**Hand-over after the visit to the steel-furniture and frame plant**

They need a floor-mounted six-axis arc welding robot, complete with torch, wire feeder and wire spool. Their present robots snag the torch cable on clamps when the torch reaches inside box frames. That costs them an hour a shift, and it must stop.

- Reach 1800 mm from the first axis to the wrist centre. Payload 10 kg at the flange, with its centre of mass up to 200 mm ahead of the flange and 100 mm off its axis.
- Repeatability ±0.1 mm.
- Fixtures stand round the robot over an arc of 300°. A 90° swing between two of them, at full stretch, may take 1.5 s.
- The torch must weld once round a pipe (360°) without stopping to unwind.
- Welding at 350 A, 60% duty, with 1.2 mm wire and argon. Their spools are 300 mm across, 100 mm wide, with a 50 mm bore and 15 kg of wire. One person standing on the floor must change a spool and thread the wire without tools.
- Dust, spatter and splashes: IP54.
- No axis may sink when the power fails. A torch that hits a fixture must stop the robot.
- The existing floor plates have four M20 anchors on a 370 mm square. Their hoist allows 400 kg for the robot with a full spool.
- The control cabinet and welding source stand apart and are supplied separately. Motor supply is 220 V AC.

We expect to sell 300 a year. Works cost should stay under 12,000 euros, without cabinet and source.

We are a mid-sized machine builder. We have turning, milling, gear cutting, sheet-metal work, welding, printing and assembly in house. Foundries, forges, moulders, extruders, heat treaters, coaters and drive makers are all within reach.

---

**What full stretch asks of the shoulder**

I set the shoulder 200 mm ahead of the first axis, the lower arm at 720 mm, the forearm line 200 mm off the elbow axis and the wrist centre 870 mm along it. Reach is 200 + 720 + √(870² + 200²) = 1813 mm.

Level and stretched, I estimate 34 kg of lower arm at 0.32 m from the shoulder, 47 kg of elbow at 0.80 m, 18 kg of forearm at 1.32 m, 5 kg of wrist at 1.69 m and the 10 kg load at 1.95 m. That makes 983 N m; with cables I count 1020 N m. This figure settles much of the layout.

A spring or gas balancer would relieve the shoulder, but it adds cost and bulk. A 3 kW motor on a 121:1 cycloidal reducer rated at 1078 N m is meant to hold the arm without one. The spare 58 N m equals only 8 kg at the elbow axis, so the housings beyond the shoulder are aluminium.

**Where feeder and spool ride**

The feeder belongs close to the torch, so it sits on the elbow. A full spool there would add 15.7 kg × 9.81 × 0.72 m = 111 N m, which takes the shoulder past its rating. The spool therefore rides on the turret, with its axis 490 mm above the floor, and a looped hose carries the wire up.

**A clear way for the torch cable**

A cable outside the wrist would wrap round it during a full turn at a pipe. A forearm with concentric drive tubes hides its gearing but fills the middle. I leave the middle to the 30 mm cable: a 50 mm bore through J4 and 36 mm through the tool flange. The forearm is a beam on one side only. The cable bows out of its open side when the wrist bends, and is longer than the 900 mm that the straight wrist needs.

The J5 and J6 motors lie across the beam, and their belts run under a side cover.

**Six axes, need against supply**

±0.1 mm at 1813 mm is 11 seconds of arc, so every axis ends in a cycloidal or strain wave reducer.

- **J1.** A 90° swing in 1.5 s needs 2.8 rad/s² and peaks at 120°/s, under the axis's 168°/s. The stretched links and load have about 160 kg m²; with turret and rotor I allow 600 N m. A 2 kW motor drives 32:93 gears and a 36.75:1 reducer, 106.8:1 in all: 9.55 N m × 106.8 × 0.78 ≈ 800 N m. The motor stands beside the axis, which leaves the centre open for cables.
- **J2.** 1020 N m against 1078 N m, with 2690 N m at peak.
- **J3.** About 310 N m against 410 N m, from 1 kW and 121:1.
- **J4 and J5.** The load's centre lies √(338² + 100²) = 352 mm from the wrist centre: 35 N m, and 39 N m with the wrist's own weight. J5 gives 44 N m. On J4 the one-sided forearm adds about 14 N m (18 kg at an estimated 80 mm), which makes 53 N m against 70 N m.
- **J6.** 10 kg × 9.81 × 0.1 m = 9.8 N m against 14 N m.

J6 is driven by belt, through the middle of J5, then by mitre and spur gears. Its 30:1 reducer comes last. The wheel before it then carries 28/30 = 0.9 N m at peak, and the gears' play is divided by 30.

The reducers' own bearings carry the links. A pilot centres each link, and a diamond pin only clocks it.

**Castings for 300 a year**

Ten housings and covers are castings. Permanent moulds at an assumed 20,000 euros each would put 670 euros on every robot of the first year, against a 12,000 euro limit. Sand casting avoids that, and its cores form the closed hollows. It asks for 1.5° of draft and, on most machined faces, 3 mm of stock.

Base and turret are ductile iron, which the 400 kg limit allows. The other eight are A356. The lower arm has 10 mm walls out to the rims of its open pockets and is heat treated to T6, because J1 twists the stretched arm through those rims.

**Smaller pieces**

Spur gears, wrist shafts and the tool spindle are turned from 42CrMo4; the gears are hobbed and hardened. Pulleys are 6061, turned and milled to the HTD 5M groove. Two acetal tubes line the J4 bore. Flat covers and brackets are laser cut, and the feeder case is folded from 1.5 mm steel. The feeder stands on phenolic laminate, and a phenolic disc separates the torch from the flange. The spool's clear guard is vacuum formed. A printed PA12 guard keeps the J4 belt off the leads.

The feeder case has no louvres, and its seams are sealed with silicone once the door is on. Its hatch of 4 mm aluminium presses on a 3 mm sponge gasket, squeezed to 2.2 mm at the thumb screws. I count 0.03 N/mm² on a rim 7.5 mm wide. Between screws 236 mm apart that bows the hatch by 0.3 mm and leaves 0.5 mm of squeeze; 3 mm of polycarbonate would bow right off the seal.

Motors, reducers, mitre gears, belts, bearings, seals, torch, collision mount and wire drive are bought.

**Stops that can be renewed**

Unhardened pins in polyurethane sleeves limit J1, J2 and J3: 25, 25 and 16 mm thick. In a full-speed overrun the sleeve should take part of the energy and the pin should bend, to be drawn by its thread and replaced. That the casting survives isn't shown: the force that bends each pin has to be worked out against the cast bosses and dogs. J4 to J6 have no stops, so the controller limits their travel to 190°, 130° and 220° each way.

**Leads, hoses and welding current**

Eight cables and hoses are gripped in the base's neck and rise through a tube of 57 mm bore in J1, with at least 400 mm to twist in. A 38 mm conduit carries the elbow's harnesses through the lower arm. Behind the elbow's lid, seven plugs of different sizes prevent a wrong connection. The wrist leads pass J4 in the 7 mm gap between the two acetal tubes, apart from the torch cable.

350 A at 60% duty is 271 A effective. That is 2.9 A/mm² in the 95 mm² cable outside the arm and 3.9 A/mm² in the 70 mm² leads inside base, turret and feeder.

**Building and servicing it**

The turret is lowered over the cable tube and bolted up through the deck of the base, which stands on trestles meanwhile. The J1 motor, J2 drive, lower arm, finished elbow, forearm and wrist follow. Then come wrist motors, harness, feeder, spool and torch.

Gauge pins and keys set zero with the lower arm 29° back, the forearm 40° up and the flange 37° down. The encoder batteries come out on their own hatch.

**Check against the brief**

- Reach: met, 1813 mm.
- Payload: by estimate, the rated torque covers it on every axis; the tilting load on the reducers' bearings is still to be checked. At full stretch J2 has only 5% to spare on estimated masses, which proves nothing yet. The links must be weighed before release; if they use up that margin, J2 needs a larger reducer or a balancer.
- Repeatability ±0.1 mm: to be tested.
- Fixture arc: met, 330°.
- 90° in 1.5 s: the torque suffices; to be timed. At full pace all six motors pass their rated speed, so long fast cycles need a temperature test.
- Once round a pipe: J6 turns 440°, enough for the full turn; access round their pipes is to be tested. The controller takes off the turn that J5 adds to J6, which is 28/(54 × 30) of its own, or 1° in every 58°.
- Snagging: the cable runs inside J4 and the wrist but is open beside the forearm; to be tested in a box frame.
- 350 A at 60%: the torch is rated for 350 A and the panel connections for 400 A; heating at 60% duty is to be tested. The contact tip takes 1.2 mm wire, and a valve in the feeder switches the argon.
- Spool and wire without tools: met, with a spindle for their 50 mm bore, a hand nut and a hatch on four thumb screws. In the zero pose the spool's axis is 0.49 m and the hatch's middle 1.29 m above the floor.
- IP54: missed at the spool; to be tested on the arm and the feeder. Louvres would let dust and splashes into the feeder, so its case is closed. The wire drive takes 24 V × 3.5 A = 84 W, or 50 W at 60% duty. Over the case's 0.38 m², at 5.5 W/m² K, that is about 24 K of warming; the welding connections add to it, so the heat is to be tested. The spool's guard is open on one side and where the wire leaves. It needs a closed housing that opens by hand, which the model doesn't have: its seal, its catch and an outlet that lets the wire wander 26 mm either way have to be worked out.
- Power failure: every axis has a brake that holds its load; the drop until the brakes grip is to be tested. J2's 16 N m brake holds 16 × 121 = 1936 N m against 1020 N m. The 1.3 N m brakes hold 130 N m at J4 and J5 and 75 N m at J6, against 53, 39 and 9.8 N m. The J4 to J6 brakes act through belts, so a broken belt frees its axis. The manual that ships with the robot must have these belts inspected every 1000 hours and renewed every 8000, or at the first damage, and must have wrist and torch propped before anyone works beneath them.
- Collision: a switch in the torch mount opens the safety circuit; to be tested. After a change of neck the tool point must be taught again.
- Anchors: met, 22 mm holes on 370 mm.
- Mass: estimated at 303 kg against 400 kg; to be weighed.
- 220 V motors: met.
- 12,000 euros: not costed; bought parts, castings and our own hours have to be priced before release. Sand castings, bought drives and the missing balancer serve it.

design.py (build123d, millimetres) builds the pieces and their assembly, and ends with product, the parts list, where each made piece names the folder of its shop programs. Its other words: bodies: what moves as one, the first standing still; joins: how the copies of a body hold; joints: a tree, each at 0 in the pose drawn; couples: gears, screws, belts and cables; cables: drawn only; order: each copy with the way it comes from, and how far; show: about six seconds of the product at work; stands: false if it is held, hung or bolted down; mounted: what a wall, door or bench holds; yearly: how many are made in a year; spec: the ratings, loads, sizes and flows of such a product; drives: what moves each axis; tools: tool points with their payload. Part 1 of 6:

FILE: design.py
"""Six-axis hollow-wrist arc welding robot, 1800 mm reach, 10 kg, with its torch, wire feeder and spool."""

import math
from functools import cache
from typing import NamedTuple

from build123d import *


# ---------------------------------------------------------------- skeleton
SHOULDER_X, SHOULDER_Z = 200, 575   # J2 in front of J1 and above the floor
ARM = 720                           # J2 to J3
OFFSET = 200                        # J3 to the J4 line
FORE = 870                          # along the J4 line to the wrist centre
LEAN, RISE, DROP = 29, 40, 37       # pose: arm back from upright, forearm above level, flange below level
J2_RANGE = LEAN - 90, LEAN + 150    # 90 back and 150 forward of upright
J3_RANGE = RISE - LEAN - 90, RISE - LEAN + 85       # from stretched to folded

# Each link has X along it and Y along the pitch axes.
FLOOR = Location()
ARM_AT = Pos(SHOULDER_X, 0, SHOULDER_Z) * Rot(0, -90 - LEAN, 0)
ELBOW_AT = ARM_AT * Pos(ARM, 0, 0) * Rot(0, 90 + LEAN - RISE, 0) * Pos(0, 0, OFFSET)
WRIST_AT = ELBOW_AT * Pos(FORE, 0, 0) * Rot(0, RISE + DROP, 0)

# ---------------------------------------------------------------- shop sizes
DRAFT = math.tan(math.radians(1.5))
STOCK = 3                           # on the machined faces of castings
FIT = 0.04                          # comes off every pilot and slip-fit shaft
PRESS = 0.04                        # goes onto every pressed shaft
BEARING_FIT = 0.01                  # comes off the seat of a pressed outer ring, M6, and goes onto a ground journal, k5
GASKET_SHEET, GASKET = 1.5, 1.2     # as cut, and as squeezed
LEAD_IN = 0.5
GAUGE = 6                           # zero: in the pose as drawn a gauge pin passes two reamed holes, or at J4 and J6 a gauge key drops into two slots
GAUGE_SLOT = 4                      # their depth
POINT, JIG_POINT = 140, 118         # drill points: carbide on the machines, high-speed steel in a jig
PITCH = {3: 0.5, 4: 0.7, 5: 0.8, 6: 1, 8: 1.25, 10: 1.5, 12: 1.75, 16: 2, 24: 1.5}
TAP_DRILL = {3: 2.5, 4: 3.3, 5: 4.2, 6: 5, 8: 6.8, 10: 8.5, 12: 10.2, 16: 14, 24: 22.5}
CLEAR = {3: 3.4, 4: 4.5, 5: 5.5, 6: 6.6, 8: 9, 10: 11, 12: 13.5, 16: 17.5}
HEAD = {3: 5.5, 4: 7, 5: 8.5, 6: 10, 8: 13, 10: 16, 12: 18, 16: 24}      # ISO 4762
WASHER = {8: (8.4, 16, 1.6), 10: (10.5, 20, 2), 12: (13, 24, 2.5)}       # ISO 7089

X, Y, Z = Vector(1, 0, 0), Vector(0, 1, 0), Vector(0, 0, 1)
ON_FACE = (Align.CENTER, Align.CENTER, Align.MIN)
UNDER_FACE = (Align.CENTER, Align.CENTER, Align.MAX)


def seat(x, y, z, way, turn=0):
    """A place on a face, with its Z out of the metal."""
    return Plane((x, y, z), Y if way.X else X, way).location * Rot(0, 0, turn)


def ring(place, circle, angles):
    return [place * Rot(0, 0, a) * Pos(circle / 2, 0, 0) for a in angles]


def spaced(count, first=0):
    return [first + 360 * k / count for k in range(count)]


def corners(place, across, along):
    return [place * Pos(i * across / 2, j * along / 2, 0) for i, j in ((-1, -1), (1, -1), (1, 1), (-1, 1))]


def up(places, height):
    return [p * Pos(0, 0, height) for p in places]


def polar(x, z, radius, angle):
    return x + radius * math.cos(math.radians(angle)), z + radius * math.sin(math.radians(angle))


OVER = Rot(180, 0, 0)


class Bolts(NamedTuple):
    """Screws: seats are the mouths of their tapped holes, grip is what they clamp."""
    size: int
    length: int
    grip: float
    seats: list
    kind: str = "ISO4762"
    washer: float = 0

    def at(self, place):
        return self._replace(seats=[place * s for s in self.seats])

    @property
    def faces(self):
        return up(self.seats, self.grip)

    @property
    def heads(self):
        return up(self.seats, self.grip + self.washer)

    @property
    def depth(self):
        return math.ceil(self.length - self.grip - self.washer + 1.5 * PITCH[self.size])


# ---------------------------------------------------------------- bought drives
class Motor(NamedTuple):
    """AC servo with brake and absolute encoder; flange face on z = 0, shaft toward +Z."""
    frame: int
    diagonal: int
    flange: int
    pilot: int
    pilot_height: int
    circle: int
    screw: tuple        # size and length
    shaft: int
    shaft_length: int
    key: int
    stator: int
    brake: int
    encoder: int
    encoder_d: int
    socket: int
    rear: bool = False      # both sockets stand on its back

    @property
    def bolts(self):
        return Bolts(*self.screw, self.flange, ring(OVER, self.circle, spaced(4, 45)))

    @property
    def shoulder(self):
        return self.pilot_height + 1

    @property
    def sockets(self):
        """Power with brake, and encoder: where each thread starts."""
        back = self.stator
        if self.rear:
            return [seat(-10, y, -back - self.brake - self.encoder - 1, -Z) for y in (12, -12)]
        return [seat(self.frame / 2 + 1, 0, -back - self.brake / 2, X), seat(self.encoder_d / 2 + 4, 0, -back - self.brake - self.encoder / 2, X)]

    @property
    def end_bolt(self):
        return Bolts(5, 12, END_WASHER[1] + LEAD_IN, [Pos(0, 0, self.shaft_length)], "ISO7380")


END_WASHER, SOCKET_THREAD = (26, 2), 7
MOTOR_130 = Motor(130, 165, 14, 110, 6, 145, (8, 25), 22, 55, 6, 125, 45, 40, 90, 23)
MOTOR_J2 = MOTOR_130._replace(stator=150)
MOTOR_J3 = MOTOR_130._replace(stator=95, screw=(8, 30))
MOTOR_600 = Motor(60, 80, 7, 50, 3, 70, (5, 12), 14, 30, 5, 88, 32, 30, 54, 12)
MOTOR_200 = Motor(60, 80, 7, 50, 3, 70, (5, 12), 14, 24, 5, 52, 26, 22, 54, 12, True)
MOTOR_J6 = MOTOR_200._replace(shaft_length=40)                                  # its belt runs outside that of J5


class Reducer(NamedTuple):
    """The case flange seats on z = 0 with its pilot toward -Z; the output faces +Z."""
    flange: int
    thick: int
    pilot: int
    back: int
    nose: int
    nose_z: int
    out: int
    out_z: int
    race: int           # depth of the main bearings' section
    core: int           # the input's diameter inside the gearing
    case_bolts: Bolts
    out_bolts: tuple
    dowel: tuple        # the diamond pin's diameter, length, radius, angle
    inlet: tuple = ()   # a strain wave unit's two input bearings, outer diameter and width, and the width of the lip seal behind them

    @property
    def face(self):
        """The output face, as the driven link's seat."""
        return Pos(0, 0, self.out_z) * OVER

    @property
    def dowel_seat(self):
        return ring(Pos(0, 0, self.out_z), 2 * self.dowel[2], [self.dowel[3]])[0]


def flange_ring(size, length, grip, circle, angles, z=0):
    return Bolts(size, length, grip, ring(Pos(0, 0, z), circle, angles))


def washered(size, *pattern):
    """Class 12.9 screws on cast aluminium: hardened washers bring the pressure under their heads down to 180 MPa."""
    return flange_ring(size, *pattern)._replace(washer=WASHER[size][2])


def groups(*angles):
    return [g + a for g in spaced(3) for a in angles]


J1_GEAR = Reducer(250, 22, 199, 43, 199, 47, 176, 57, 10, 80, flange_ring(10, 35, 22, 232, spaced(14)),
                  (flange_ring(12, 40, 22, 142, groups(-24, 0, 24), 57),), (8, 20, 71, 60))
J2_GEAR = Reducer(244, 24, 190, 32, 198, 48, 170, 62, 10, 38, flange_ring(10, 40, 24, 222, spaced(16)),
                  (washered(8, 35, 20, 140, groups(-28, -14, 0, 14, 28), 62), washered(12, 40, 20, 96, groups(-16, 16), 62)), (8, 20, 66, 60))
J3_GEAR = Reducer(190, 22, 145, 20, 156, 60, 128, 76, 8, 34, flange_ring(8, 35, 22, 174, spaced(16)),
                  (washered(10, 35, 18, 96, groups(-26, 0, 26), 76),), (6, 16, 48, 60))
J4_GEAR = Reducer(190, 20, 150, 46, 160, 30, 140, 40, 8, 85, flange_ring(6, 30, 20, 176, spaced(12, 15)),
                  (washered(8, 40, 26, 96, spaced(8, 22.5), 40),), (6, 16, 54, 0), (110, 13, 7))
J5_GEAR = Reducer(110, 10, 84, 10, 84, 14, 72, 20, 4, 40, flange_ring(4, 16, 10, 98, spaced(8, 22.5)),
                  (flange_ring(4, 35, 28, 60, (45, 75, 105, 135, 225, 255, 285, 315), 20),), (3, 8, 30, 158), (50, 6, 4))
J6_GEAR = Reducer(118, 13, 84, 18, 90, 14, 72, 16, 4, 50, flange_ring(4, 16, 9, 107, spaced(6, 30)),
                  (flange_ring(4, 12, 5.5, 60, spaced(6, 30), 16),), (3, 8, 30, 0), (62, 6, 4))
O_RING, SMALL_O_RING, SQUEEZED = 3, 2, 0.8
MOTOR_RING = 5.4                    # a servo's O-ring lies on its pilot, in a step of the casting that is so much wider
PILOT_DEPTH = 5                     # an output flange sits this deep in its link
# The pilot centres a link on its reducer; a diamond pin, pressed into the link, only clocks it, and lets the two holes differ by 0.1 along the radius.
PIN_LAND, PIN_PRESS = 0.25, 0.02    # its two lands, as a part of its diameter, and what its p6 shank is over
CROSS_SEAT = 0.02                   # the cross shaft's inner bearing slides into the J5 output with this play and is bonded, so no press force crosses the reducer


class Port(NamedTuple):
    """Where leads cross a wall: a split grommet grips each of them, (x, y, diameter), in a hole of its own."""
    at: Location
    hole: int
    wall: float
    leads: list
    bead: bool = False      # it snaps in behind a thin wall


class Stop(NamedTuple):
    """An unhardened pin, pressed so deep into a boss of that radius, with a polyurethane sleeve on its free end. A bent one is drawn by its thread and renewed."""
    pin: int
    length: int
    depth: int
    sleeve: int
    boss: int

    @property
    def proud(self):
        return self.length - self.depth


class Dog(NamedTuple):
    """A buttressed lug on the lower arm; 2 degrees past each end of the range it meets a stop."""
    radius: int
    angle: int
    spread: int         # half the angle between its two round ends, at the tip
    root: int           # and at the foot
    thick: int
    ahead: float        # from its middle at the end of the range to the pin
    stop: Stop

    def pins(self, at, low, high):
        return ring(at, 2 * self.radius, (self.angle + low - self.ahead, self.angle + high + self.ahead))

    def zero(self, at, turned=0):
        return ring(at, 2 * self.radius, [self.angle + turned])[0]


J1_STOP, J2_STOP, J3_STOP = Stop(25, 80, 47, 52, 35), Stop(25, 90, 50, 44, 27), Stop(16, 90, 50, 32, 24)
STOP_PRESS, DOG_GAP = 0.03, 24

# ---------------------------------------------------------------- base
PLATE, FOOT, FOOT_HIGH, RELIEF = 440, 110, 42, 8
ANCHOR, ANCHOR_PITCH = 22, 370      # for M20 anchors
EYE_BOLTS = Bolts(12, 20, 0, corners(seat(0, 0, FOOT_HIGH - 2, Z), 276, 400))   # threads for DIN 580 lifting eyes
FLOOR_DOWEL, FLOOR_DOWELS = (12, 20), [seat(200, y, 0, -Z) for y in (-138, 138)]      # they set the robot back on its spot
DRUM, DRUM_TOP, DRUM_WALL = 208, 205, 12
NECK_WIDTH, BOX_FRONT, BOX_BACK = 280, -265, -392
BOX_WIDTH, BOX_BOTTOM, BOX_TOP = 320, 14, 224
BOX_MID = (BOX_BOTTOM + BOX_TOP) / 2
TURRET_Z = 207
J1_AT = seat(0, 0, TURRET_Z, -Z)
DECK_TOP = TURRET_Z - J1_GEAR.out_z
DECK_UNDER = DECK_TOP - J1_GEAR.out_bolts[0].grip
TUBE, TUBE_BORE, TUBE_FLANGE, TUBE_LIP, TUBE_TOP = 65, 57, 76, 4, 334
TUBE_BUSH = (53, 63, 10, 4)         # bore, flange, shank and flange height
NECK_MOUTH = (96, 216, 108)         # its middle above the floor, width and height
# Each cable's diameter, its place (x, y) in the J1 tube and its place (y, z) in the neck's grommet
HARNESS = [(12, (-12, 16), (-40, 66)), (6, (-11, 6), (-12, 66)), (12, (18, 4), (-66, 66)), (6, (-1, 22), (8, 66)),
           (17, (1, 9), (-76, 104)), (10, (11, -8), (-18, 104)), (17, (-3, -8), (48, 104)), (6, (3, -22), (90, 104))]
GREASE_HOSE = (6, None, (-94, 66))
GROMMET_THICK, GROMMET_SQUEEZED, GRIP_BACK, GRIP_FRONT = 6, 10.5, 4, 3       # two plates squeeze two layers of rubber onto the cables
GROMMET_RECESS = (228, 120, 20, GRIP_BACK + GROMMET_SQUEEZED)     # width, height, corner and depth: the box holds rubber and back plate in it
GRIP_BOLTS = Bolts(5, 20, GRIP_FRONT + GROMMET_SQUEEZED, [seat(BOX_FRONT + GROMMET_SQUEEZED, y, z, -X) for z in (84, 128) for y in (-90, -30, 30, 90)])
STOP_Y = 44                         # the turret's stop boss lies between its ribs
BOX_BOLTS = Bolts(8, 20, 8, corners(seat(BOX_FRONT, 0, 112, -X), 250, 140))
PLATE_THICK = 4
BOTTOM_COVER, BOTTOM_THICK = 408, 1.5
BOTTOM_BOLTS = Bolts(4, 8, BOTTOM_THICK, ring(seat(0, 0, RELIEF + 2, -Z), 399, spaced(6, 30)))
PLATE_BOLTS = Bolts(5, 12, PLATE_THICK + GASKET, [seat(BOX_BACK, y, BOX_MID + z, -X) for y in (-140, 0, 140) for z in (-97, 97)])
STOP_AT = seat(-238, -49, DRUM_TOP, Z)                                          # opposite the turret's boss
J1_ZERO = (4, -196.5)               # through the turret's zero block into the drum's rim
GREASE_HOLE = ring(J1_AT * Pos(0, 0, J1_GEAR.out_z), 104, [80])[0]              # J1 is filled from below, through the reducer's carrier
GREASE_INLET = Bolts(10, 10, 0, [GREASE_HOLE * Pos(0, 0, DECK_TOP - DECK_UNDER)])
EARTH_BOLT, EARTH_LUG = Bolts(6, 10, 1, [seat(BOX_FRONT, 20, 165, -X, 180)]), 22        # inside the connector box

# ---------------------------------------------------------------- turret
RIM, RIM_TOP, DOME, DOME_TOP, DOME_ROUND, TURRET_WALL = 207, 224, 170, 325, 45, 11
RING, RING_FACE, RING_BACK, RIB = 134, -14, 92, 12
J2_AT = seat(SHOULDER_X, RING_FACE, SHOULDER_Z, -Y)
J2_MOTOR_AT, J2_WALL = seat(SHOULDER_X, 88, SHOULDER_Z, -Y, -90), 21
J1_MODULE, J1_PINION, J1_WHEEL, J1_TEETH_Z, J1_FACE = 2, 32, 93, 278, 20
J1_MOTOR_X, J1_MOTOR_Y, PAD_TOP = -117, 44, 335
J1_MOTOR_AT = seat(J1_MOTOR_X, J1_MOTOR_Y, PAD_TOP, -Z, -90)
WHEEL_BEARING, WHEEL_BEARING_Z = (80, 100, 10), 302                             # 6816
TUBE_SEAL = (TUBE, 85, 8)
HOOD_FACE, TAIL_FACE, TAIL_BACK, TAIL_BOTTOM = -72, -100, -255, 245
J2_DOG = Dog(145, 72, 7.5, 12, 26, 22.5, J2_STOP)
J2_ZERO, ZERO_LUG = J2_DOG.zero(J2_AT), (13, 24)      # the lug on top of the ring: radius and thickness
J2_PINS = J2_DOG.pins(J2_AT, -J2_RANGE[1], -J2_RANGE[0])
TAIL_BOLTS = Bolts(4, 12, PLATE_THICK + GASKET, corners(seat(-198, TAIL_FACE, 288, -Y), 96, 68))
BRACKET_FACE, BRACKET_THICK = 93, 8
BRACKET_BOLTS = Bolts(8, 20, BRACKET_THICK, corners(seat(5, BRACKET_FACE, 392, Y), 36, 24))
TURRET_PORT = Port(seat(88, BRACKET_FACE, 374, Y), 44, 8, [(-8, -6, 12), (-8, 8, 6), (8, -6, 12), (8, 8, 6)])
CONDUIT, CONDUIT_LEADS = 38, [(-6, 0, 17), (9.5, 0, 10)]
GLAND_THREAD, GLAND_HIGH, GLAND_FLOOR, GLAND_NUT = 40, 18, 2, (46, 5)       # M40 x 1.5; the conduit is locked in down to the floor
HOOD_SEAT, HOOD_PLATE, HOOD_HOLE, HOOD_OPENING = HOOD_FACE - 1, 3, (66, 364), 56
HOOD_PORT = Port(seat(HOOD_HOLE[0], HOOD_SEAT - GASKET - HOOD_PLATE, HOOD_HOLE[1], -Y), GLAND_THREAD + 0.5, HOOD_PLATE, CONDUIT_LEADS)
HOOD_BOLTS = Bolts(5, 12, HOOD_PLATE + GASKET, [seat(56 + k * x, HOOD_SEAT, z, -Y) for x, z in ((46, 346), (35, 391)) for k in (-1, 1)], "ISO7380")
# J1 drains at the lower plug and overflows at the upper one, above its gears; the other two serve J2
TURRET_PLUGS = Bolts(10, 10, 0, [seat(0, 171, z, Y) for z in (246, J1_TEETH_Z + J1_FACE + 6)] + ring(J2_MOTOR_AT * OVER, 190, (0, 180)), "PLUG")

# ---------------------------------------------------------------- lower arm
ARM_OUTLINE = [(0, 0, 131), (400, -655, -600), (ARM, 0, 104)]
ARM_FACE_OUTLINE = [(0, 0, 121), (380, -628, -600), (ARM, 0, 95)]
ARM_PARTING, ARM_BEVEL, ARM_SLOPE = -105, 36, 1.5
ARM_WALL = 10                       # of A356 heat treated to T6, right out to the rims of its open pockets, which carry the twist from J1
ARM_FACE = seat(0, -187, 0, -Y) * Rot(0, ARM_SLOPE, 0)
J2_OUT_AT = seat(0, RING_FACE, 0, -Y)
LEG_FACE, LEG_BACK = 22, 105
J3_OUT_AT = seat(ARM, LEG_FACE, 0, -Y, 60)
J2_RIM, J3_RIM, J3_BOSS = RING_FACE - 52, LEG_FACE - 70, 152
J3_DOG = Dog(113, 52, 5, 11, 24, 20, J3_STOP)
CLAMP_THICK, WELD_CABLE, WELD_LEAD, GAS_HOSE = 2, 22, 17, 6      # outside, a coaxial cable of 95 mm2 round a gas tube; inside, 70 mm2 and a hose
TERMINAL_OUTLET, FEEDER_OUTLET = (60, 10, 113), (124, 15, 56)    # where that cable leaves each terminal: angle, radius and height
BARB, BARB_OFFSET, LEAD_OFFSET, GAS_WAY = 10, 6.5, 5, 3          # behind a terminal, hose and lead lie on opposite sides of its stud
CLAMPS = [ARM_FACE * Pos(x, z, 0) * Rot(0, 0, 87) for x, z in ((240, 52), (548, 38))]
CLAMP_PITCH = 12
CLAMP_BOLTS = Bolts(5, 20, CLAMP_THICK + ARM_WALL, [at * Pos(0, k * CLAMP_PITCH / 2, -ARM_WALL) for at in CLAMPS for k in (-1, 1)])
HOLDERS, HOLDER_AXIS = [at * Pos(0, 0, -ARM_WALL) for at in CLAMPS], 31       # the clamps' screws also hold the conduit, inside the arm
HUB_FLOORS, HUB_RECESS = (160, 120), (56, 2)        # the faces under the washers of J2 and J3, and the dish in the middle of J2's
ARM_EARTH = EARTH_BOLT._replace(seats=[J2_OUT_AT * Pos(104, 46, J2_GEAR.out_z + J2_GEAR.out_bolts[0].grip)])

# ---------------------------------------------------------------- elbow
HEAD_RADIUS, HEAD_BACK, HEAD_FRONT, COLLAR, COLLAR_FRONT, ALU_WALL = 112, 165, 305, 108, 344, 7
J3_AT = seat(0, LEG_FACE, -OFFSET, -Y)
J3_MOTOR_AT, J3_WALL = seat(0, 88, -OFFSET, -Y), 24
J4_AT = seat(312, 0, 0, X)
EAR_Y, EAR_Z, EAR_FRONT = 215, 30, 238
EAR_OUTLINE = [(0, 0, HEAD_RADIUS - 2), (EAR_Y, EAR_Z, 54)]
MOTOR_PLATE = (72, 96, 6)
PLATE_SLOTS = Bolts(5, 16, MOTOR_PLATE[2] + 1, corners(FLOOR, 36, 80))
J4_PLATE_AT = seat(EAR_FRONT, EAR_Y, EAR_Z, X)
J4_MOTOR_AT = J4_PLATE_AT * Pos(0, 0, MOTOR_PLATE[2]) * OVER * Rot(0, 0, 90)
JUNCTION_FACE, LID_FACE = -118, -142
LID_RIM = JUNCTION_FACE - GASKET
JUNCTION = (230, -12, 126, 180)     # middle along and above the J4 line, length, height
LID_BOLTS = Bolts(5, 25, 15, corners(seat(JUNCTION[0], JUNCTION_FACE, JUNCTION[1], -Y), 106, 160))
CONDUIT_AT = seat(206, LID_FACE, -46, -Y)
LID_PORT = Port(CONDUIT_AT * Pos(0, 0, 7), GLAND_THREAD + 0.5, 13, CONDUIT_LEADS)
BELT_COVER_THICK, BELT_COVER_FOOT = 3, -72
BELT_COVER_BOLTS = Bolts(5, 12, BELT_COVER_THICK + GASKET,
                         [seat(HEAD_BACK, *polar(y, z, r - 7, a), -X) for (y, z, r), angles in zip(EAR_OUTLINE, ((82, 150, 218, 322), (292, 8, 82))) for a in angles])
J3_PINS = J3_DOG.pins(J3_AT, J3_RANGE[0] - RISE, J3_RANGE[1] - RISE)
J3_ZERO = J3_DOG.zero(J3_AT, -RISE)
J4_ZEROS, J4_LUG = [seat(x, -118, 22, -Y) for x in (333, 357)], (18, 22)       # a slotted lug on the collar and one on the forearm's root
SHELF, SHELF_THICK = -82, 8
SHELF_BOLTS = Bolts(8, 20, SHELF_THICK, corners(seat(85, 63, SHELF, Z), 60, 44))
LEG_PORT = Port(seat(190, LEG_BACK, -135, Y), 36, 8, [(-6, 6, 10), (-6, -6, 6), (6, -6, 8), (6, 6, 6)])
BELT_COVER_FACE = HEAD_BACK - GASKET - BELT_COVER_THICK
COVER_PORT = Port(seat(BELT_COVER_FACE, -50, 48, -X), 26, BELT_COVER_THICK, [(-4, 4, 4), (4, 4, 4), (0, -4, 6)], True)
# A guard shuts the J4 pulley and belt off from the leads: its radius and wall, its back and front, and how far it follows the belt
BELT_GUARD, BELT_GUARD_WALL, BELT_GUARD_X, BELT_GUARD_RUN = 58, 2.5, (203, 244), 120
BELT_GUARD_BOLTS = Bolts(4, 35, 27, [s * OVER for s in ring(Pos(0, 0, -J4_GEAR.back - 3), 140, (70, 135, 225))])      # into the J4 reducer's rear cover
ELBOW_PLUGS = Bolts(8, 8, 0, ring(J3_MOTOR_AT * OVER, 152, (90, 270)), "PLUG")

# ---------------------------------------------------------------- forearm
ROOT_BACK, ROOT_FRONT, TUNNEL, ROOT_BORE, BELLY_INSIDE = 347, 410, 58, 70, -52
BEAM_BACK = 398
BEAM_OUTLINE = [(BEAM_BACK + 14, 28, 14), (575, -186, -200), (FORE, 0, 73), (590, -134, 300), (BEAM_BACK + 14, 152, 14)]
SEAM, COVER_FACE, BEAM_INSIDE, BRIDGE_UNDER, BRIDGE_FACE = -112, -138, -62, 52, 45
COVER_RIM, MOTOR_COVER_RIM = SEAM - GASKET, BRIDGE_FACE + GASKET
MOTOR_DECK, MOTOR_Z, J5_MOTOR_X, J6_MOTOR_X = -86, 105, 568, 463
MOTOR_MID = (J5_MOTOR_X + J6_MOTOR_X) / 2
J5_PLATE_AT, J6_PLATE_AT = seat(J5_MOTOR_X, MOTOR_DECK, MOTOR_Z, -Y, 180), seat(J6_MOTOR_X, MOTOR_DECK, MOTOR_Z, -Y)
J5_AT = seat(FORE, -78, 0, Y)
J5_OUT_AT = Pos(-FORE, 0, 0) * J5_AT
COVER_BOLTS = Bolts(5, 20, 10, [seat(x, SEAM, z, -Y) for x, z in ((408, 25), (598, 22), (751, -26), (934, 0), (798, 97), (649, 151), (408, 155))])
MOTOR_WINDOW, MOTOR_COVER_TOP = (520, 106, 184, 72), 78
MOTOR_COVER_BOLTS = Bolts(4, 12, 6, corners(seat(MOTOR_WINDOW[0], BRIDGE_FACE, MOTOR_WINDOW[1], Y), 196, 86))
# The sleeve's bore is the torch cable's alone. The wrist leads lie between the sleeve and the lead tube, which keeps them off the reducer's fast input
SLEEVE, SLEEVE_BORE, SLEEVE_FLANGE, SLEEVE_LIP, SLEEVE_NOSE = 56, 50, 80, 3, 404
SLEEVE_RING = 75                    # an O-ring on a step of the sleeve's flange presses both flanges onto the J4 output, so the tubes turn with the forearm
LEAD_TUBE, LEAD_TUBE_BORE = 74, 70
WRIST_LEADS = [(6, 150), (6, 165), (5, 180), (5, 195)]      # power of J5 and J6, then their encoders: diameter, and angle round the sleeve
LEAD_CIRCLE, LEAD_TIE, LEAD_TIE_X = (SLEEVE + LEAD_TUBE_BORE) / 2, (4.8, 1.3), 392
SLEEVE_PORT = Port(seat(BELT_COVER_FACE, 0, 0, -X), 64, BELT_COVER_THICK, [(0, 0, SLEEVE)], True)
BRIDGE_PORT = Port(seat(MOTOR_MID, -32, BRIDGE_UNDER, -Z), 26, ALU_WALL + 1, [(4, -4, 6), (-4, 4, 6), (4, 4, 5), (-4, -4, 5)], True)

# ---------------------------------------------------------------- wrist and torch
BARREL, BARREL_BACK, BARREL_FRONT = 59, 50, 112
CHEEK, CHEEK_FACE, CHEEK_INSIDE = 48, -60, -22
J5_ZERO, J6_SLOT = seat(0, CHEEK_FACE, 64, -Y), 18      # J6's zero slot runs so far along the barrel
PILOT_RING, PILOT_RING_FACE = 82, CHEEK_FACE - 3        # a ring on the cheek takes the J5 output 5 deep
J6_AT = seat(BARREL_FRONT, 0, 0, X)
GUARD_THREADS = Bolts(5, 8, 0, [Rot(a, 0, 0) * seat(BARREL_FRONT - 12, 0, BARREL, Z) for a in (30, 150)])      # for a spatter guard
LAY_Y, J6_MODULE, J6_PINION, J6_WHEEL, J6_TEETH_X, J6_FACE = -41, 1, 28, 54, 74, 8       # they drive the reducer's input
GEAR_FLOOR, WHEEL_SEAT, J6_BORE, SPINDLE_SPIGOT = 70, 45, 41, (46, 3)
MITRE_MODULE, MITRE_TEETH, MITRE_BACK, MITRE_HUB = 1.25, 20, 15, 24
MITRE_ROOM = (-18, MITRE_HUB - 1, 32, 14.5)         # from, to, width, and its floor beyond the apex
SMALL_BEARING = (10, 19, 5)                                                     # 6800
LAY_BEARINGS_X = (MITRE_HUB, GEAR_FLOOR - SMALL_BEARING[2])
MITRE_SPACER = 2                    # picked at assembly, to set the mesh
MITRE_PLUG = Bolts(24, 9, 0, [seat(4 - CHEEK, LAY_Y, 0, -X)], "DIN906")         # the way in for the rear bearing, and for grease
FLANGE_SEAL = (40, 52, 7)
FLANGE, FLANGE_X, FLANGE_PILOT, SPINDLE_BORE = 98, 138, 5, 36
WRIST_PLUGS = Bolts(6, 8, 0, [seat(J6_TEETH_X + 6, CHEEK_FACE + 3, z, -Y) for z in (-22, 22)], "PLUG")
ADAPTER, ADAPTER_LENGTH, DISC_THICK, MOUNT_LENGTH, BODY_LENGTH = 118, 42, 10, 78, 72
ADAPTER_BOLTS = flange_ring(5, 20, 12, 84, spaced(6))
MOUNT_FLANGE, BUSH = 10, (7, 10, 1.5)       # the mount's screws are insulated by bushes: shank, collar and its height
MOUNT_BOLTS = flange_ring(5, 30, DISC_THICK + MOUNT_FLANGE + BUSH[2], 90, spaced(6, 30), ADAPTER_LENGTH)
FLANGE_AT = seat(FLANGE_X, 0, 0, X)
NECK, NECK_RUN, NECK_RADIUS, NECK_BEND, NECK_END = 20, 126, 80, 30, 78
NECK_SLEEVE, CONDUCTOR, NECK_BORE = 17, 14, 8       # inside the dead outer tube: its insulation and the copper current tube
NOZZLE, NOZZLE_LENGTH, NECK_NOSE, DIFFUSER_LENGTH, TIP_LENGTH = 25, 120, 30, 92, 30
MOUNT_AT = FLANGE_AT * Pos(0, 0, ADAPTER_LENGTH + DISC_THICK)
BODY_AT = MOUNT_AT * Pos(0, 0, MOUNT_LENGTH)
NECK_TIP = Pos(0, -NECK_RADIUS, NECK_RUN) * Rot(NECK_BEND, 0, 0) * Pos(0, NECK_RADIUS, NECK_END)
# The union nut draws the current tube's keyed cone into the mount's core; heights are from the mount's face
UNION_THREAD, MOUNT_NOSE, CORE, CORE_LINER, STUB = (48, 1.5), 14, 30, 36, 40
CONE, CONE_KEY, GAS_SPIGOT, GAS_GROOVE, NECK_FLANGES = ((18, -7), (24, 12)), 4, (16, -18), (-15, 2.8), (18, 21, 26)
CONE_KEY_PLAY = 0.1                 # at each flank: the cone centres and holds the neck, the key only points it
DIFFUSER_THREAD, NOZZLE_THREAD, NECK_COLLAR, INSULATOR_LENGTH, GAS_HOLES_Z = (10, 1, 14), (22, 1), 5, 8, 52
DISC_DOWEL, DISC_DOWELS = (4, 8), ring(FLOOR, 62, (30, 210))      # one on each side of the disc, so they clock the torch and don't bridge it
FLANGE_DOWEL = (5, 10, 42, 30)

# ---------------------------------------------------------------- belts, HTD 5M
BELT_PITCH, BELT_LINE, BELT_BACK, PULLEY_FLANGE = 5, 0.57, 1.6, 1.5
GROOVE_DEPTH, GROOVE_ROOT, GROOVE_TIP, GROOVE_FLARE = 2.16, 1.6, 0.48, 6        # ISO 13050 H5M: radii of root and tip, and the flanks' angle


class Belt(NamedTuple):
    small: int
    large: int
    width: int
    motor: Motor
    motor_at: Location
    centre: Vector      # a point on the driven axis
    plane: float        # the belt's near edge, out from the motor's flange


J4_BELT = Belt(32, 64, 9, MOTOR_600, J4_MOTOR_AT, J4_AT.position, 21)
J5_BELT = Belt(24, 30, 9, MOTOR_200, J5_PLATE_AT, J5_AT.position, 14)
J6_BELT = Belt(22, 22, 9, MOTOR_J6, J6_PLATE_AT, J5_AT.position, 31)
J1_INPUT, J4_INPUT, J5_INPUT = 57, 88, 21       # each hollow input's flange, behind its case's seat
J6_INPUT = BARREL_FRONT - J6_TEETH_X - J6_FACE
J1_WHEEL_BOLTS = flange_ring(6, 35, 27, 98, spaced(6))
J4_PULLEY_BOLTS = flange_ring(3, 16, 12, 89, spaced(6))
J4_BORE, J4_SPIGOT, J4_FLANGE = LEAD_TUBE + 2, 82, 98
J5_PULLEY_BOLTS = flange_ring(3, 16, 12, 32, spaced(4))
CROSS_BEARINGS = (MITRE_HUB + 1, 65)            # from the mitres' apex
CROSS_END, J6_PULLEY_SCREW, MITRE_SCREW, MITRE_BORE = 87, 80, 18.5, 8


class Key(NamedTuple):
    """DIN 6885 A, square, on the shaft's +X side."""
    shaft: int
    size: int
    length: int
    middle: float

    @property
    def floor(self):
        return seat(self.shaft / 2 - 0.6 * self.size, 0, self.middle, X, 90)

    def top(self, z):
        return seat(self.shaft / 2 + 0.4 * self.size, 0, z, X)


MITRE_KEY, PULLEY_KEY = Key(MITRE_BORE, 2, 10, 16.5), Key(SMALL_BEARING[0], 3, 12, 79)

# ---------------------------------------------------------------- wire feeder, in the elbow's frame
FEEDER_BACK, FEEDER_FRONT, FEEDER_SIDE, FEEDER_DOOR, FEEDER_FLOOR, FEEDER_TOP = -345, 30, -140, 60, -62, 142
SKIN, LIP = 1.5, 20
FEEDER_X, FEEDER_Z = (FEEDER_BACK + FEEDER_FRONT) / 2, (FEEDER_FLOOR + FEEDER_TOP) / 2
DOOR_SCREWS = corners(seat(FEEDER_X, FEEDER_DOOR, FEEDER_Z, Y), 280, FEEDER_TOP - FEEDER_FLOOR - LIP - 4)
FLOOR_SCREWS = [seat(FEEDER_X + x, FEEDER_SIDE + LIP / 2 + 3, FEEDER_FLOOR, -Z) for x in (-150, 0, 150)]
STAY, STAY_Y, STAY_PITCH = (22, 70, 2), -77, 44       # angles that tie the door's end walls to floor and roof: leg, length and thickness
STAYS = [Plane((end - out * (SKIN + STAY[0]), STAY_Y, z), X * out, Z * inward).location
         for z, inward in ((FEEDER_FLOOR + SKIN, 1), (FEEDER_TOP - SKIN, -1)) for end, out in ((FEEDER_FRONT, 1), (FEEDER_BACK, -1))]
STAY_HOLE = 13
STAY_SCREWS = [at * seat(STAY[0] + SKIN, k * STAY_PITCH / 2, STAY_HOLE, X) for at in STAYS for k in (-1, 1)]
DRIVE_X, ROLL, WIRE, DRIVE_FOOT = -150, 37, 1.2, 6
ROLL_MODULE, ROLL_TEETH, FEED_TEETH = 1.25, 30, 24
ROLLS = [p * Rot(0, 0, 180 / ROLL_TEETH * (k < 2)) for k,
         p in enumerate(corners(seat(DRIVE_X, 0, 0, -Y), ROLL_MODULE * (ROLL_TEETH + FEED_TEETH), ROLL_MODULE * ROLL_TEETH))]
FEED_AT = seat(DRIVE_X, 0, -ROLL_MODULE * ROLL_TEETH / 2, -Y)
INSULATOR_PAD = (DRIVE_X, -4, 170, 86)
PAD_BOLTS = Bolts(5, 18, SHELF_THICK, corners(seat(DRIVE_X, -4, SHELF + SHELF_THICK, -Z), 84, 56))
DRIVE_BOLTS = Bolts(5, 18, DRIVE_FOOT + SKIN, [seat(DRIVE_X + x, y, FEEDER_FLOOR, Z) for x, y in ((-70, 24), (70, 24), (70, -34))])
FRONT_PLATE, FRONT_THICK = (10, 42, 96, 190), 10
FRONT_BOLTS = Bolts(4, 10, SKIN, corners(seat(FEEDER_FRONT, FRONT_PLATE[0], FRONT_PLATE[1], -X), 74, 168))
SOCKET_AT = seat(FEEDER_FRONT + FRONT_THICK, 0, 0, X)
SOCKET_BOLTS = flange_ring(4, 14, 5, 48, spaced(3, 90))
FEEDER_TERMINAL_AT, HOSE_IN_AT = seat(FEEDER_FRONT, -88, -8, X), seat(FEEDER_BACK, -12, 15, -X)
FEEDER_PORT = Port(seat(FEEDER_FRONT, -80, 60, X), 30, SKIN, [(-5, -4, 4), (5, -4, 4), (0, 5, 6)], True)
HATCH_AT, HATCH, HATCH_OPENING, HATCH_THICK = seat(DRIVE_X, FEEDER_DOOR, FEEDER_Z, Y), (260, 166), (212, 150), 4
HATCH_SEAL = 3, 2.2                 # soft closed-cell sponge, as cut and as squeezed at the screws
HATCH_BOLTS, CLINCH = Bolts(4, 12, HATCH_THICK + HATCH_SEAL[1], corners(HATCH_AT, 236, 140), "DIN653"), 5.4
VALVE_AT = seat(-62, -84, FEEDER_FLOOR + SKIN, Z)
VALVE_BOLTS = Bolts(4, 8, SKIN, ring(OVER, 20, (90, 270)))

# ---------------------------------------------------------------- spool, D300
SPOOL_AT = seat(-8, 304, 490, Y)
SPOOL, SPOOL_WIDTH, SPOOL_BORE, SPOOL_SEAT, SPINDLE_THREAD = 300, 100, 50, 16, 30
GUARD, GUARD_DEPTH, GUARD_WALL, GUARD_SLOPE = 348, 126, 1.5, 4
BRACKET_TOP, BRACKET_RUN, BRACKET_WIDTH = 418, 333, 80
KEY_HOLE = 10                       # a straight driver reaches the bracket's screws through its upright
BRACKET_BEND, SPOOL_RIB, SPOOL_RIB_X, SPOOL_RIB_TOP = 12, 4, 32, 490            # two welded ribs make a channel of the bracket
SPINDLE_FOOT, SPOOL_DOWEL = 24, (6, 16, Rot(0, 0, 90) * Pos(28, 0, 0))          # the foot passes the guard and stands on the bracket
HOSE_OUT_AT = seat(-200, 370, 738, Z)
SPOOL_BOLT = Bolts(12, 30, BRACKET_THICK, [OVER])

# ---------------------------------------------------------------- connector plate
PLATE_AT = seat(BOX_BACK - GASKET - PLATE_THICK, 0, BOX_MID, -X)
CONNECTORS = [PLATE_AT * Pos(y, 0, 0) for y in (-76, -18)]
CONNECTOR_BOLTS = Bolts(4, 10, 5, corners(FLOOR, 32, 130))       # size 24B housing
WELD_SOCKET_AT, GAS_AT, NIPPLE_AT = PLATE_AT * Pos(48, -56, 0), PLATE_AT * Pos(100, -56, 0), PLATE_AT * Pos(-124, 53, 0)
BOARD, BOARD_HOLES, BOARD_THICK, STANDOFF = (104, 84), (94, 74), 1.6, 10
CELL_PITCH, CELL_X, LEAD_SOCKET_X = 21, 8, -45
HOLDER_PEGS = (2.6, 23.2, 6)        # AA cell holder: its two fixing holes, and how far they lie from its middle
BATTERY_AT, BATTERY_HATCH, BATTERY_WINDOW = PLATE_AT * Pos(78, 30, 0), (132, 112, 3), (BOARD[0] + 4, BOARD[1] + 4)     # the cells come out with their hatch
BATTERY_BOLTS = Bolts(4, 8, BATTERY_HATCH[2] + GASKET, corners(BATTERY_AT, 121, 101))
BOARD_AT = BATTERY_AT * Pos(0, 0, BATTERY_BOLTS.grip - STANDOFF) * OVER
TERMINAL_AT = seat(-198, TAIL_FACE - GASKET - PLATE_THICK, 288, -Y)

# ---------------------------------------------------------------- junction behind the elbow's lid
JUNCTION_PLATE, JUNCTION_SEAT, JUNCTION_LEDGE = (96, 156, 2), -82, (44, 14)
JUNCTION_AT = seat(JUNCTION[0] + 3, JUNCTION_SEAT, JUNCTION[1], -Y)
JUNCTION_BOLTS = Bolts(4, 10, JUNCTION_PLATE[2], corners(JUNCTION_AT, 24, JUNCTION_PLATE[1] - 10))


class Coupler(NamedTuple):
    """A latching plug and its socket, which snaps into the junction plate; no two are alike, so each plug fits its own socket only."""
    columns: int
    rows: int
    pitch: float
    rating: str
    x: int
    z: int

    @property
    def at(self):
        return seat(self.x, JUNCTION_SEAT - JUNCTION_PLATE[2], self.z, -Y)

    @property
    def nose(self):
        return self.columns * self.pitch + 1, self.rows * self.pitch + 1

    @property
    def body(self):
        return tuple(math.ceil(v + 3) for v in self.nose)

    @property
    def length(self):
        """How far the socket reaches behind the plate's face, and the plug before it."""
        return round(2 * self.pitch + 6)


COUPLERS = {"J3 power": Coupler(3, 3, 6.35, "600 V 19 A", 218, -66), "J4 power": Coupler(3, 2, 6.35, "600 V 19 A", 252, -68),
            "J3 encoder": Coupler(4, 2, 3, "250 V 5 A", 222, -38), "J4 encoder": Coupler(5, 2, 3, "250 V 5 A", 226, -20),
            "Wrist power": Coupler(6, 2, 4.2, "600 V 9 A", 204, 22), "Wrist encoder": Coupler(7, 2, 3, "250 V 5 A", 202, -2),
            "Feeder": Coupler(3, 2, 4.2, "600 V 9 A", 200, 48)}


# ---------------------------------------------------------------- outlines and bodies
def contour(circles, inset=0):
    """The outline that wraps circles (x, y, r) anticlockwise; a negative r is a hollow."""
    rounds = [(Vector(x, y), r - inset) for x, y, r in circles]
    runs = []
    for (a, ra), (b, rb) in zip(rounds, rounds[1:] + rounds[:1]):
        angle = math.atan2(b.Y - a.Y, b.X - a.X) - math.acos((ra - rb) / (b - a).length)
        out = Vector(math.cos(angle), math.sin(angle))
        runs.append((a + out * ra, b + out * rb))
    with BuildSketch() as sketch:
        with BuildLine():
            for (start, end), (following, _) in zip(runs, runs[1:] + runs[:1]):
                Line(start, end)
                TangentArc(end, following, tangent=end - start)
        make_face()
    return sketch.face()


def rounded(*points):
    """The circles that round the corners (x, y, r) of an anticlockwise polygon."""
    circles = []
    for before, here, after in zip(points[-1:] + points[:-1], points, points[1:] + points[:1]):
        a, b = ((Vector(*p[:2]) - Vector(*here[:2])).normalized() for p in (before, after))
        centre = Vector(*here[:2]) + (a + b).normalized() * here[2] / math.sin(math.radians(a.get_angle(b)) / 2)
        circles.append((centre.X, centre.Y, math.copysign(here[2], b.cross(a).Z)))
    return circles


def oblong(x, y, length, height, radius):
    return [(x + i * (length / 2 - radius), y + j * (height / 2 - radius), radius) for i, j in ((-1, -1), (1, -1), (1, 1), (-1, 1))]


def side(y):
    return Plane.XZ.offset(-y)


def level(z):
    return Plane.XY.offset(z)


def across(x):
    return Plane.YZ.offset(x)


def lofted(*sections):
    """A body through flat sections (plane, circles, inset)."""
    return Solid.make_loft([(plane * contour(circles, inset)).outer_wire() for plane, circles, inset in sections], ruled=True)


def drawn(circles, start, end, parting=0, inset=0, planes=side, rounds=(0, 0)):
    """A cast body between two levels that narrows away from the parting; rounds are the radii of its two end edges."""
    levels = [start, parting, end] if start < parting < end else [start, end]
    with BuildPart() as body:
        add(lofted(*((planes(at), circles, inset + abs(at - parting) * DRAFT) for at in levels)))
        for at, radius in zip((start, end), rounds):
            if radius:
                fillet(body.edges().filter_by(lambda e: abs(planes(at).to_local_coords(e.center()).Z) < 1e-4), radius)
    return body.part


def prism(circles, start, end, inset=0, planes=side):
    return Solid.extrude(planes(start) * contour(circles, inset), planes(end).origin - planes(start).origin)


def revolved(profile, place=FLOOR):
    """A round body from its half section (r, z); a third number rounds that corner."""
    with BuildPart() as body:
        with BuildSketch(Plane.XZ) as section:
            with BuildLine():
                Polyline(*(p[:2] for p in profile), close=True)
            make_face()
            for r, z, radius in (p for p in profile if len(p) > 2):
                fillet(section.vertices().sort_by_distance((r, z))[0], radius)
        revolve(axis=Axis.Z)
    return place * body.part


def rod(place, diameter, start, end, taper=0):
    """A cylinder along the place's Z; with taper it narrows from start to end."""
    return revolved([(0, start), (diameter / 2, start), (diameter / 2 - taper * abs(end - start), end), (0, end)], place)


def blended(body, other, radius, where=lambda edge: True):
    """The union of two bodies with a fillet where they meet."""
    whole = body + other
    return whole.fillet(radius, new_edges(body, other, combined=whole).filter_by(where))


# ---------------------------------------------------------------- machined features, used inside BuildPart
class Cut(NamedTuple):
    kind: str
    what: str
    places: list
    size: object
    depth: float


CUTS = []       # the features of the piece being built, in order


def cut(kind, what, places, size, depth, shape):
    places = places if isinstance(places, list) else [places]
    CUTS.append(Cut(kind, what, places, size, depth))
    if shape:
        add([place * shape for place in places], mode=Mode.SUBTRACT)


def cone(d, point=POINT):
    return d / 2 / math.tan(math.radians(point / 2))


def face(what, place, length, width, height=STOCK + 1):
    """Takes off all that stands above the place."""
    cut("face", what, place, (length, width), height, Pos(-length / 2, -width / 2, 0) * Solid.make_box(length, width, height))


def spot(what, places, d, height=STOCK + 1):
    """A round seat, cut down to the place."""
    cut("spot", what, places, d, height, Solid.make_cylinder(d / 2, height))

def pad(what, places, length, width, radius, height=STOCK + 1):
    """An oblong seat, cut down to the place."""
    shape = Solid.extrude(contour(oblong(0, 0, length, width, radius - 0.001 * (2 * radius >= min(length, width)))), Z * height)
    cut("pad", what, places, (length, width, radius), height, shape)


def back_spot(what, place, d, hole, height=STOCK + 1):
    """A round seat that looks away from the spindle, cut by a disc that comes through the hole; the place's Z points into the metal."""
    cut("back_spot", what, place, (d, hole), height, Pos(0, 0, -height) * Solid.make_cylinder(d / 2, height))


def round_island(what, place, island, d, height=STOCK + 1):
    """A face, cut down to the place all round a ring that stays."""
    cut("round_island", what, place, (d, island), height, Solid.make_cylinder(d / 2, height) - Solid.make_cylinder(island / 2, height))


def gauge_slot(what, place, length, depth=GAUGE_SLOT):
    """A slot along the place's X, both flanks cut by a smaller cutter; the place is its floor."""
    pad(what, place, length, GAUGE, GAUGE / 2 - 0.5, depth + 1)


def bore(what, places, d, depth, lead_in=1):
    """An H7 seat with its lead-in."""
    cut("bore", what, places, d, depth, rod(FLOOR, d, -depth, 0))
    if lead_in:
        mouth(what, places, d, min(depth, 3), lead_in)


def mouth(what, places, d, depth=3, size=1):
    """The lead-in chamfer of a bore."""
    cut("mouth", what, places, (d, size), depth, rod(FLOOR, d + 2 * size, 0, -size - 0.2, 1))


def drill(what, places, d, depth, point=POINT):
    cut("drill", what, places, d, depth, revolved([(0, -depth - cone(d, point)), (d / 2, -depth), (d / 2, 0), (0, 0)]))


def ream(what, places, d, depth):
    pilot, floor = d - 0.2, depth + 1
    cut("ream", what, places, d, depth,
        revolved([(0, -floor - cone(pilot)), (pilot / 2, -floor), (pilot / 2, -depth), (d / 2, -depth), (d / 2, -0.3), (d / 2 + 0.3, 0), (0, 0)]))


def tap(what, bolts, depth=None):
    size, depth = bolts.size, depth or bolts.depth
    core, floor = TAP_DRILL[size], depth + 2 * PITCH[size]
    cut("tap", what, bolts.seats, size, depth, revolved([(0, -floor - cone(core)), (core / 2, -floor), (core / 2, -depth), (size / 2, -depth), (size / 2, 0), (0, 0)]))


def clear(what, bolts, sink=0):
    """Clearance holes under the heads; sink is the height of their counterbores."""
    if sink:
        spot(what + ", head seats", bolts.faces, HEAD[bolts.size] + 1.5, sink)
    drill(what, bolts.faces, CLEAR[bolts.size], bolts.grip + 0.5)


def clear_from_below(what, bolts):
    """Clearance holes, drilled from the face that lies on the threads."""
    drill(what, [s * OVER for s in bolts.seats], CLEAR[bolts.size], bolts.grip + 0.5)


def output_seat(name, at, gear, depth, lead_in=1):
    """Pilot and dowel hole for a reducer's output flange."""
    bore(name + " output pilot", at * Pos(0, 0, gear.out_z - depth) * OVER, gear.out, depth, lead_in)
    ream(name + " dowel", at * gear.dowel_seat * OVER, gear.dowel[0], gear.dowel[1] / 2)


def case_seat(name, at, gear, depth, thread=None):
    """Pilot and tapped ring for a reducer's case."""
    bore(name + " case pilot", at, gear.pilot, depth)
    tap(name + " case screws", gear.case_bolts.at(at), thread)


def motor_ring(name, face, motor):
    """The step for a servo's O-ring, and under it the lead-in of its pilot."""
    step = face * Pos(0, 0, -SQUEEZED * SMALL_O_RING)
    spot(name + " motor O-ring", step, motor.pilot + MOTOR_RING)
    mouth(name + " motor pilot", step, motor.pilot, size=0.3)


def motor_seat(name, at, motor, d, wall):
    """A motor's seat behind a reducer's chamber; its pilot is bored from the reducer's side, in line with the case pilot."""
    spot(name + " motor seat", at * OVER, d)
    bore(name + " motor pilot", at * Pos(0, 0, wall), motor.pilot, wall + STOCK + 1, 0)
    motor_ring(name, at * OVER, motor)
    tap(name + " motor screws", motor.bolts.at(at))


def pin_seats(name, pins, stop):
    spot(name + " stop faces", pins, 2 * stop.boss + 4)
    bore(name + " stop pins", pins, stop.pin - STOP_PRESS, stop.depth)


def broken(profile, size=LEAD_IN):
    """A half section, anticlockwise, with its outer corners chamfered; a third number is that corner's own chamfer."""
    points = []
    for before, here, after in zip(profile[-1:] + profile[:-1], profile, profile[1:] + profile[:1]):
        a, b = (Vector(*p[:2]) - Vector(*here[:2]) for p in (before, after))
        edge = here[2] if len(here) > 2 else min(size, a.length / 3, b.length / 3)
        if here[0] and edge and b.cross(a).Z > 0 and abs(a.normalized().dot(b.normalized())) < 0.01:
            points += [tuple(Vector(*here[:2]) + way.normalized() * edge)[:2] for way in (a, b)]
        else:
            points.append(tuple(here[:2]))
    return points


def turn(profile, threads=()):
    """The turned body; threads are (diameter, pitch, from, to, male)."""
    points = broken(profile)
    CUTS.append(Cut("turn", "profile", [FLOOR], (points, threads), 0))
    add(revolved(points))


def keyway(shaft, key, start, end):
    top = shaft / 2 + key / 2 - 0.2 + 0.1 * (key < 4)
    cut("keyway", "keyway", FLOOR, (key, top), (start, end), Pos(0, -key / 2, start) * Solid.make_box(top, key, end - start))


def key_body(key):
    half = (key.length - key.size) / 2
    return Solid.extrude(contour([(-half, 0, key.size / 2), (half, 0, key.size / 2)]), Z * key.size)


def keyseat(what, key):
    cut("keyseat", what, key.floor, (key.length, key.size), 0.6 * key.size, key_body(key))


def flank(module, count, backlash):
    """Foot, root of the involute, middle and tip of one flank as (radius, angle from the tooth's middle)."""
    pitch = module * count / 2
    base, root_r, tip = pitch * math.cos(math.radians(20)), pitch - 1.25 * module, pitch + module
    roll = lambda r: math.sqrt(r * r / base / base - 1) - math.acos(base / r)
    half = (math.pi * module - 2 * backlash) / 4 / pitch + roll(pitch)
    start = max(base, root_r)
    return [(r, math.degrees(half - roll(max(r, base)))) for r in (root_r, start, (start + tip) / 2, tip)]


def teeth(module, count, start, end):
    """Hobbed involute teeth, 20 degrees, with a tooth on +X."""
    backlash = 0.04 * module
    foot, low, middle, tip = flank(module, count, backlash)
    with BuildSketch(level(start)) as gaps:
        with BuildLine():
            for centre in spaced(int(count)):
                at = lambda point, way, turned=0: polar(0, 0, point[0], centre + turned + way * point[1])
                if low[0] > foot[0]:
                    Line(at(foot, -1), at(low, -1))
                    Line(at(low, 1), at(foot, 1))
                ThreePointArc(at(low, -1), at(middle, -1), at(tip, -1))
                Line(at(tip, -1), at(tip, 1))
                ThreePointArc(at(tip, 1), at(middle, 1), at(low, 1))
                Line(at(foot, 1), at(foot, -1, 360 / count))
        make_face()
    blank = Solid.make_cylinder(tip[0] + 1, end - start, level(start))
    cut("hob", "teeth", FLOOR, (module, count, backlash), (start, end), blank - Solid.extrude(gaps.sketch.face(), Z * (end - start)))


def pulley_radius(count):
    return round(count * BELT_PITCH / math.pi / 2 - BELT_LINE, 2)


def groove_flank(count):
    """One side of a groove on +X: the centre of its root, the two ends of its flank, the centre of its tip radius, and where that meets the rim."""
    radius = pulley_radius(count)
    along, out = Vector(*polar(0, 0, 1, GROOVE_FLARE)), Vector(*polar(0, 0, 1, 90 + GROOVE_FLARE))
    root_at = Vector(radius - GROOVE_DEPTH + GROOVE_ROOT, 0)
    beside = root_at + out * (GROOVE_ROOT + GROOVE_TIP)
    run = math.sqrt((radius - GROOVE_TIP) ** 2 - beside.dot(out) ** 2) - beside.dot(along)
    tip_at = beside + along * run
    return root_at, root_at + out * GROOVE_ROOT, tip_at - out * GROOVE_TIP, tip_at, tip_at.normalized() * radius


def grooves(count, floor, height, way=1):
    """HTD 5M grooves with flared flanks and rounded tips, open toward way."""
    root_at, low, high, _, rim = groove_flank(count)
    with BuildSketch() as gap:
        with BuildLine():
            TangentArc(low, root_at - X * GROOVE_ROOT, tangent=low - high)
            Line(low, high)
            TangentArc(high, rim, tangent=high - low)
            Polyline(rim, rim + X, (rim.X + 1, 0))
            mirror(about=Plane.XZ)
        make_face()
    start = Pos(0, 0, floor) * (OVER if way < 0 else FLOOR)
    cut("grooves", "belt grooves", [start * Rot(0, 0, a) for a in spaced(count)], count, height, Solid.extrude(gap.face(), Z * height))


def fold(thick, legs, bends=()):
    """Sheet: each leg is a flat face from x = 0 on, and (angle, inner radius) lies between two legs."""
    CUTS.append(Cut("sheet", "blank", [FLOOR], (legs, bends), thick))
    place = FLOOR
    for k, leg in enumerate(legs):
        add(place * Solid.extrude(leg, Z * thick))
        if k < len(bends):
            (angle, radius), end = bends[k], leg.bounding_box().max.X
            low, high = hinge_span(leg, legs[k + 1])
            centre = thick + radius if angle > 0 else -radius
            edge = Face(Wire.make_polygon([(end, low, 0), (end, high, 0), (end, high, thick), (end, low, thick)]))
            add(place * Solid.revolve(edge, abs(angle), Axis((end, 0, centre), (0, -angle, 0))))
            place = place * Pos(end, 0, centre) * Rot(0, -angle, 0) * Pos(0, 0, -centre)


def hinge_span(leg, following):
    spans = [[v.Y for v in group] for group in (leg.vertices().group_by(Axis.X)[-1], following.vertices().group_by(Axis.X)[0])]
    return max(map(min, spans)), min(map(max, spans))


def flat(outline, holes=(), slots=()):
    """A flat face with holes (x, y, d) and slots (x, y, length, width, radius)."""
    with BuildSketch() as sketch:
        add(outline)
        for x, y, d in holes:
            with Locations((x, y)):
                Circle(d / 2, mode=Mode.SUBTRACT)
        for x, y, length, width, radius in slots:
            with Locations((x, y)):
                if radius:
                    RectangleRounded(length, width, radius, mode=Mode.SUBTRACT)
                else:
                    SlotOverall(max(length, width), min(length, width), rotation=90 * (width > length), mode=Mode.SUBTRACT)
    return sketch.face()


def strip(length, width, middle=0):
    return Pos(length / 2, middle, 0) * Face.make_rect(length, width)


def seen(at, places, d):
    """Holes at these places, in the frame of a plate that lies at at."""
    return [(*(round(v, 3) for v in tuple((at.inverse() * p).position)[:2]), d) for p in places]
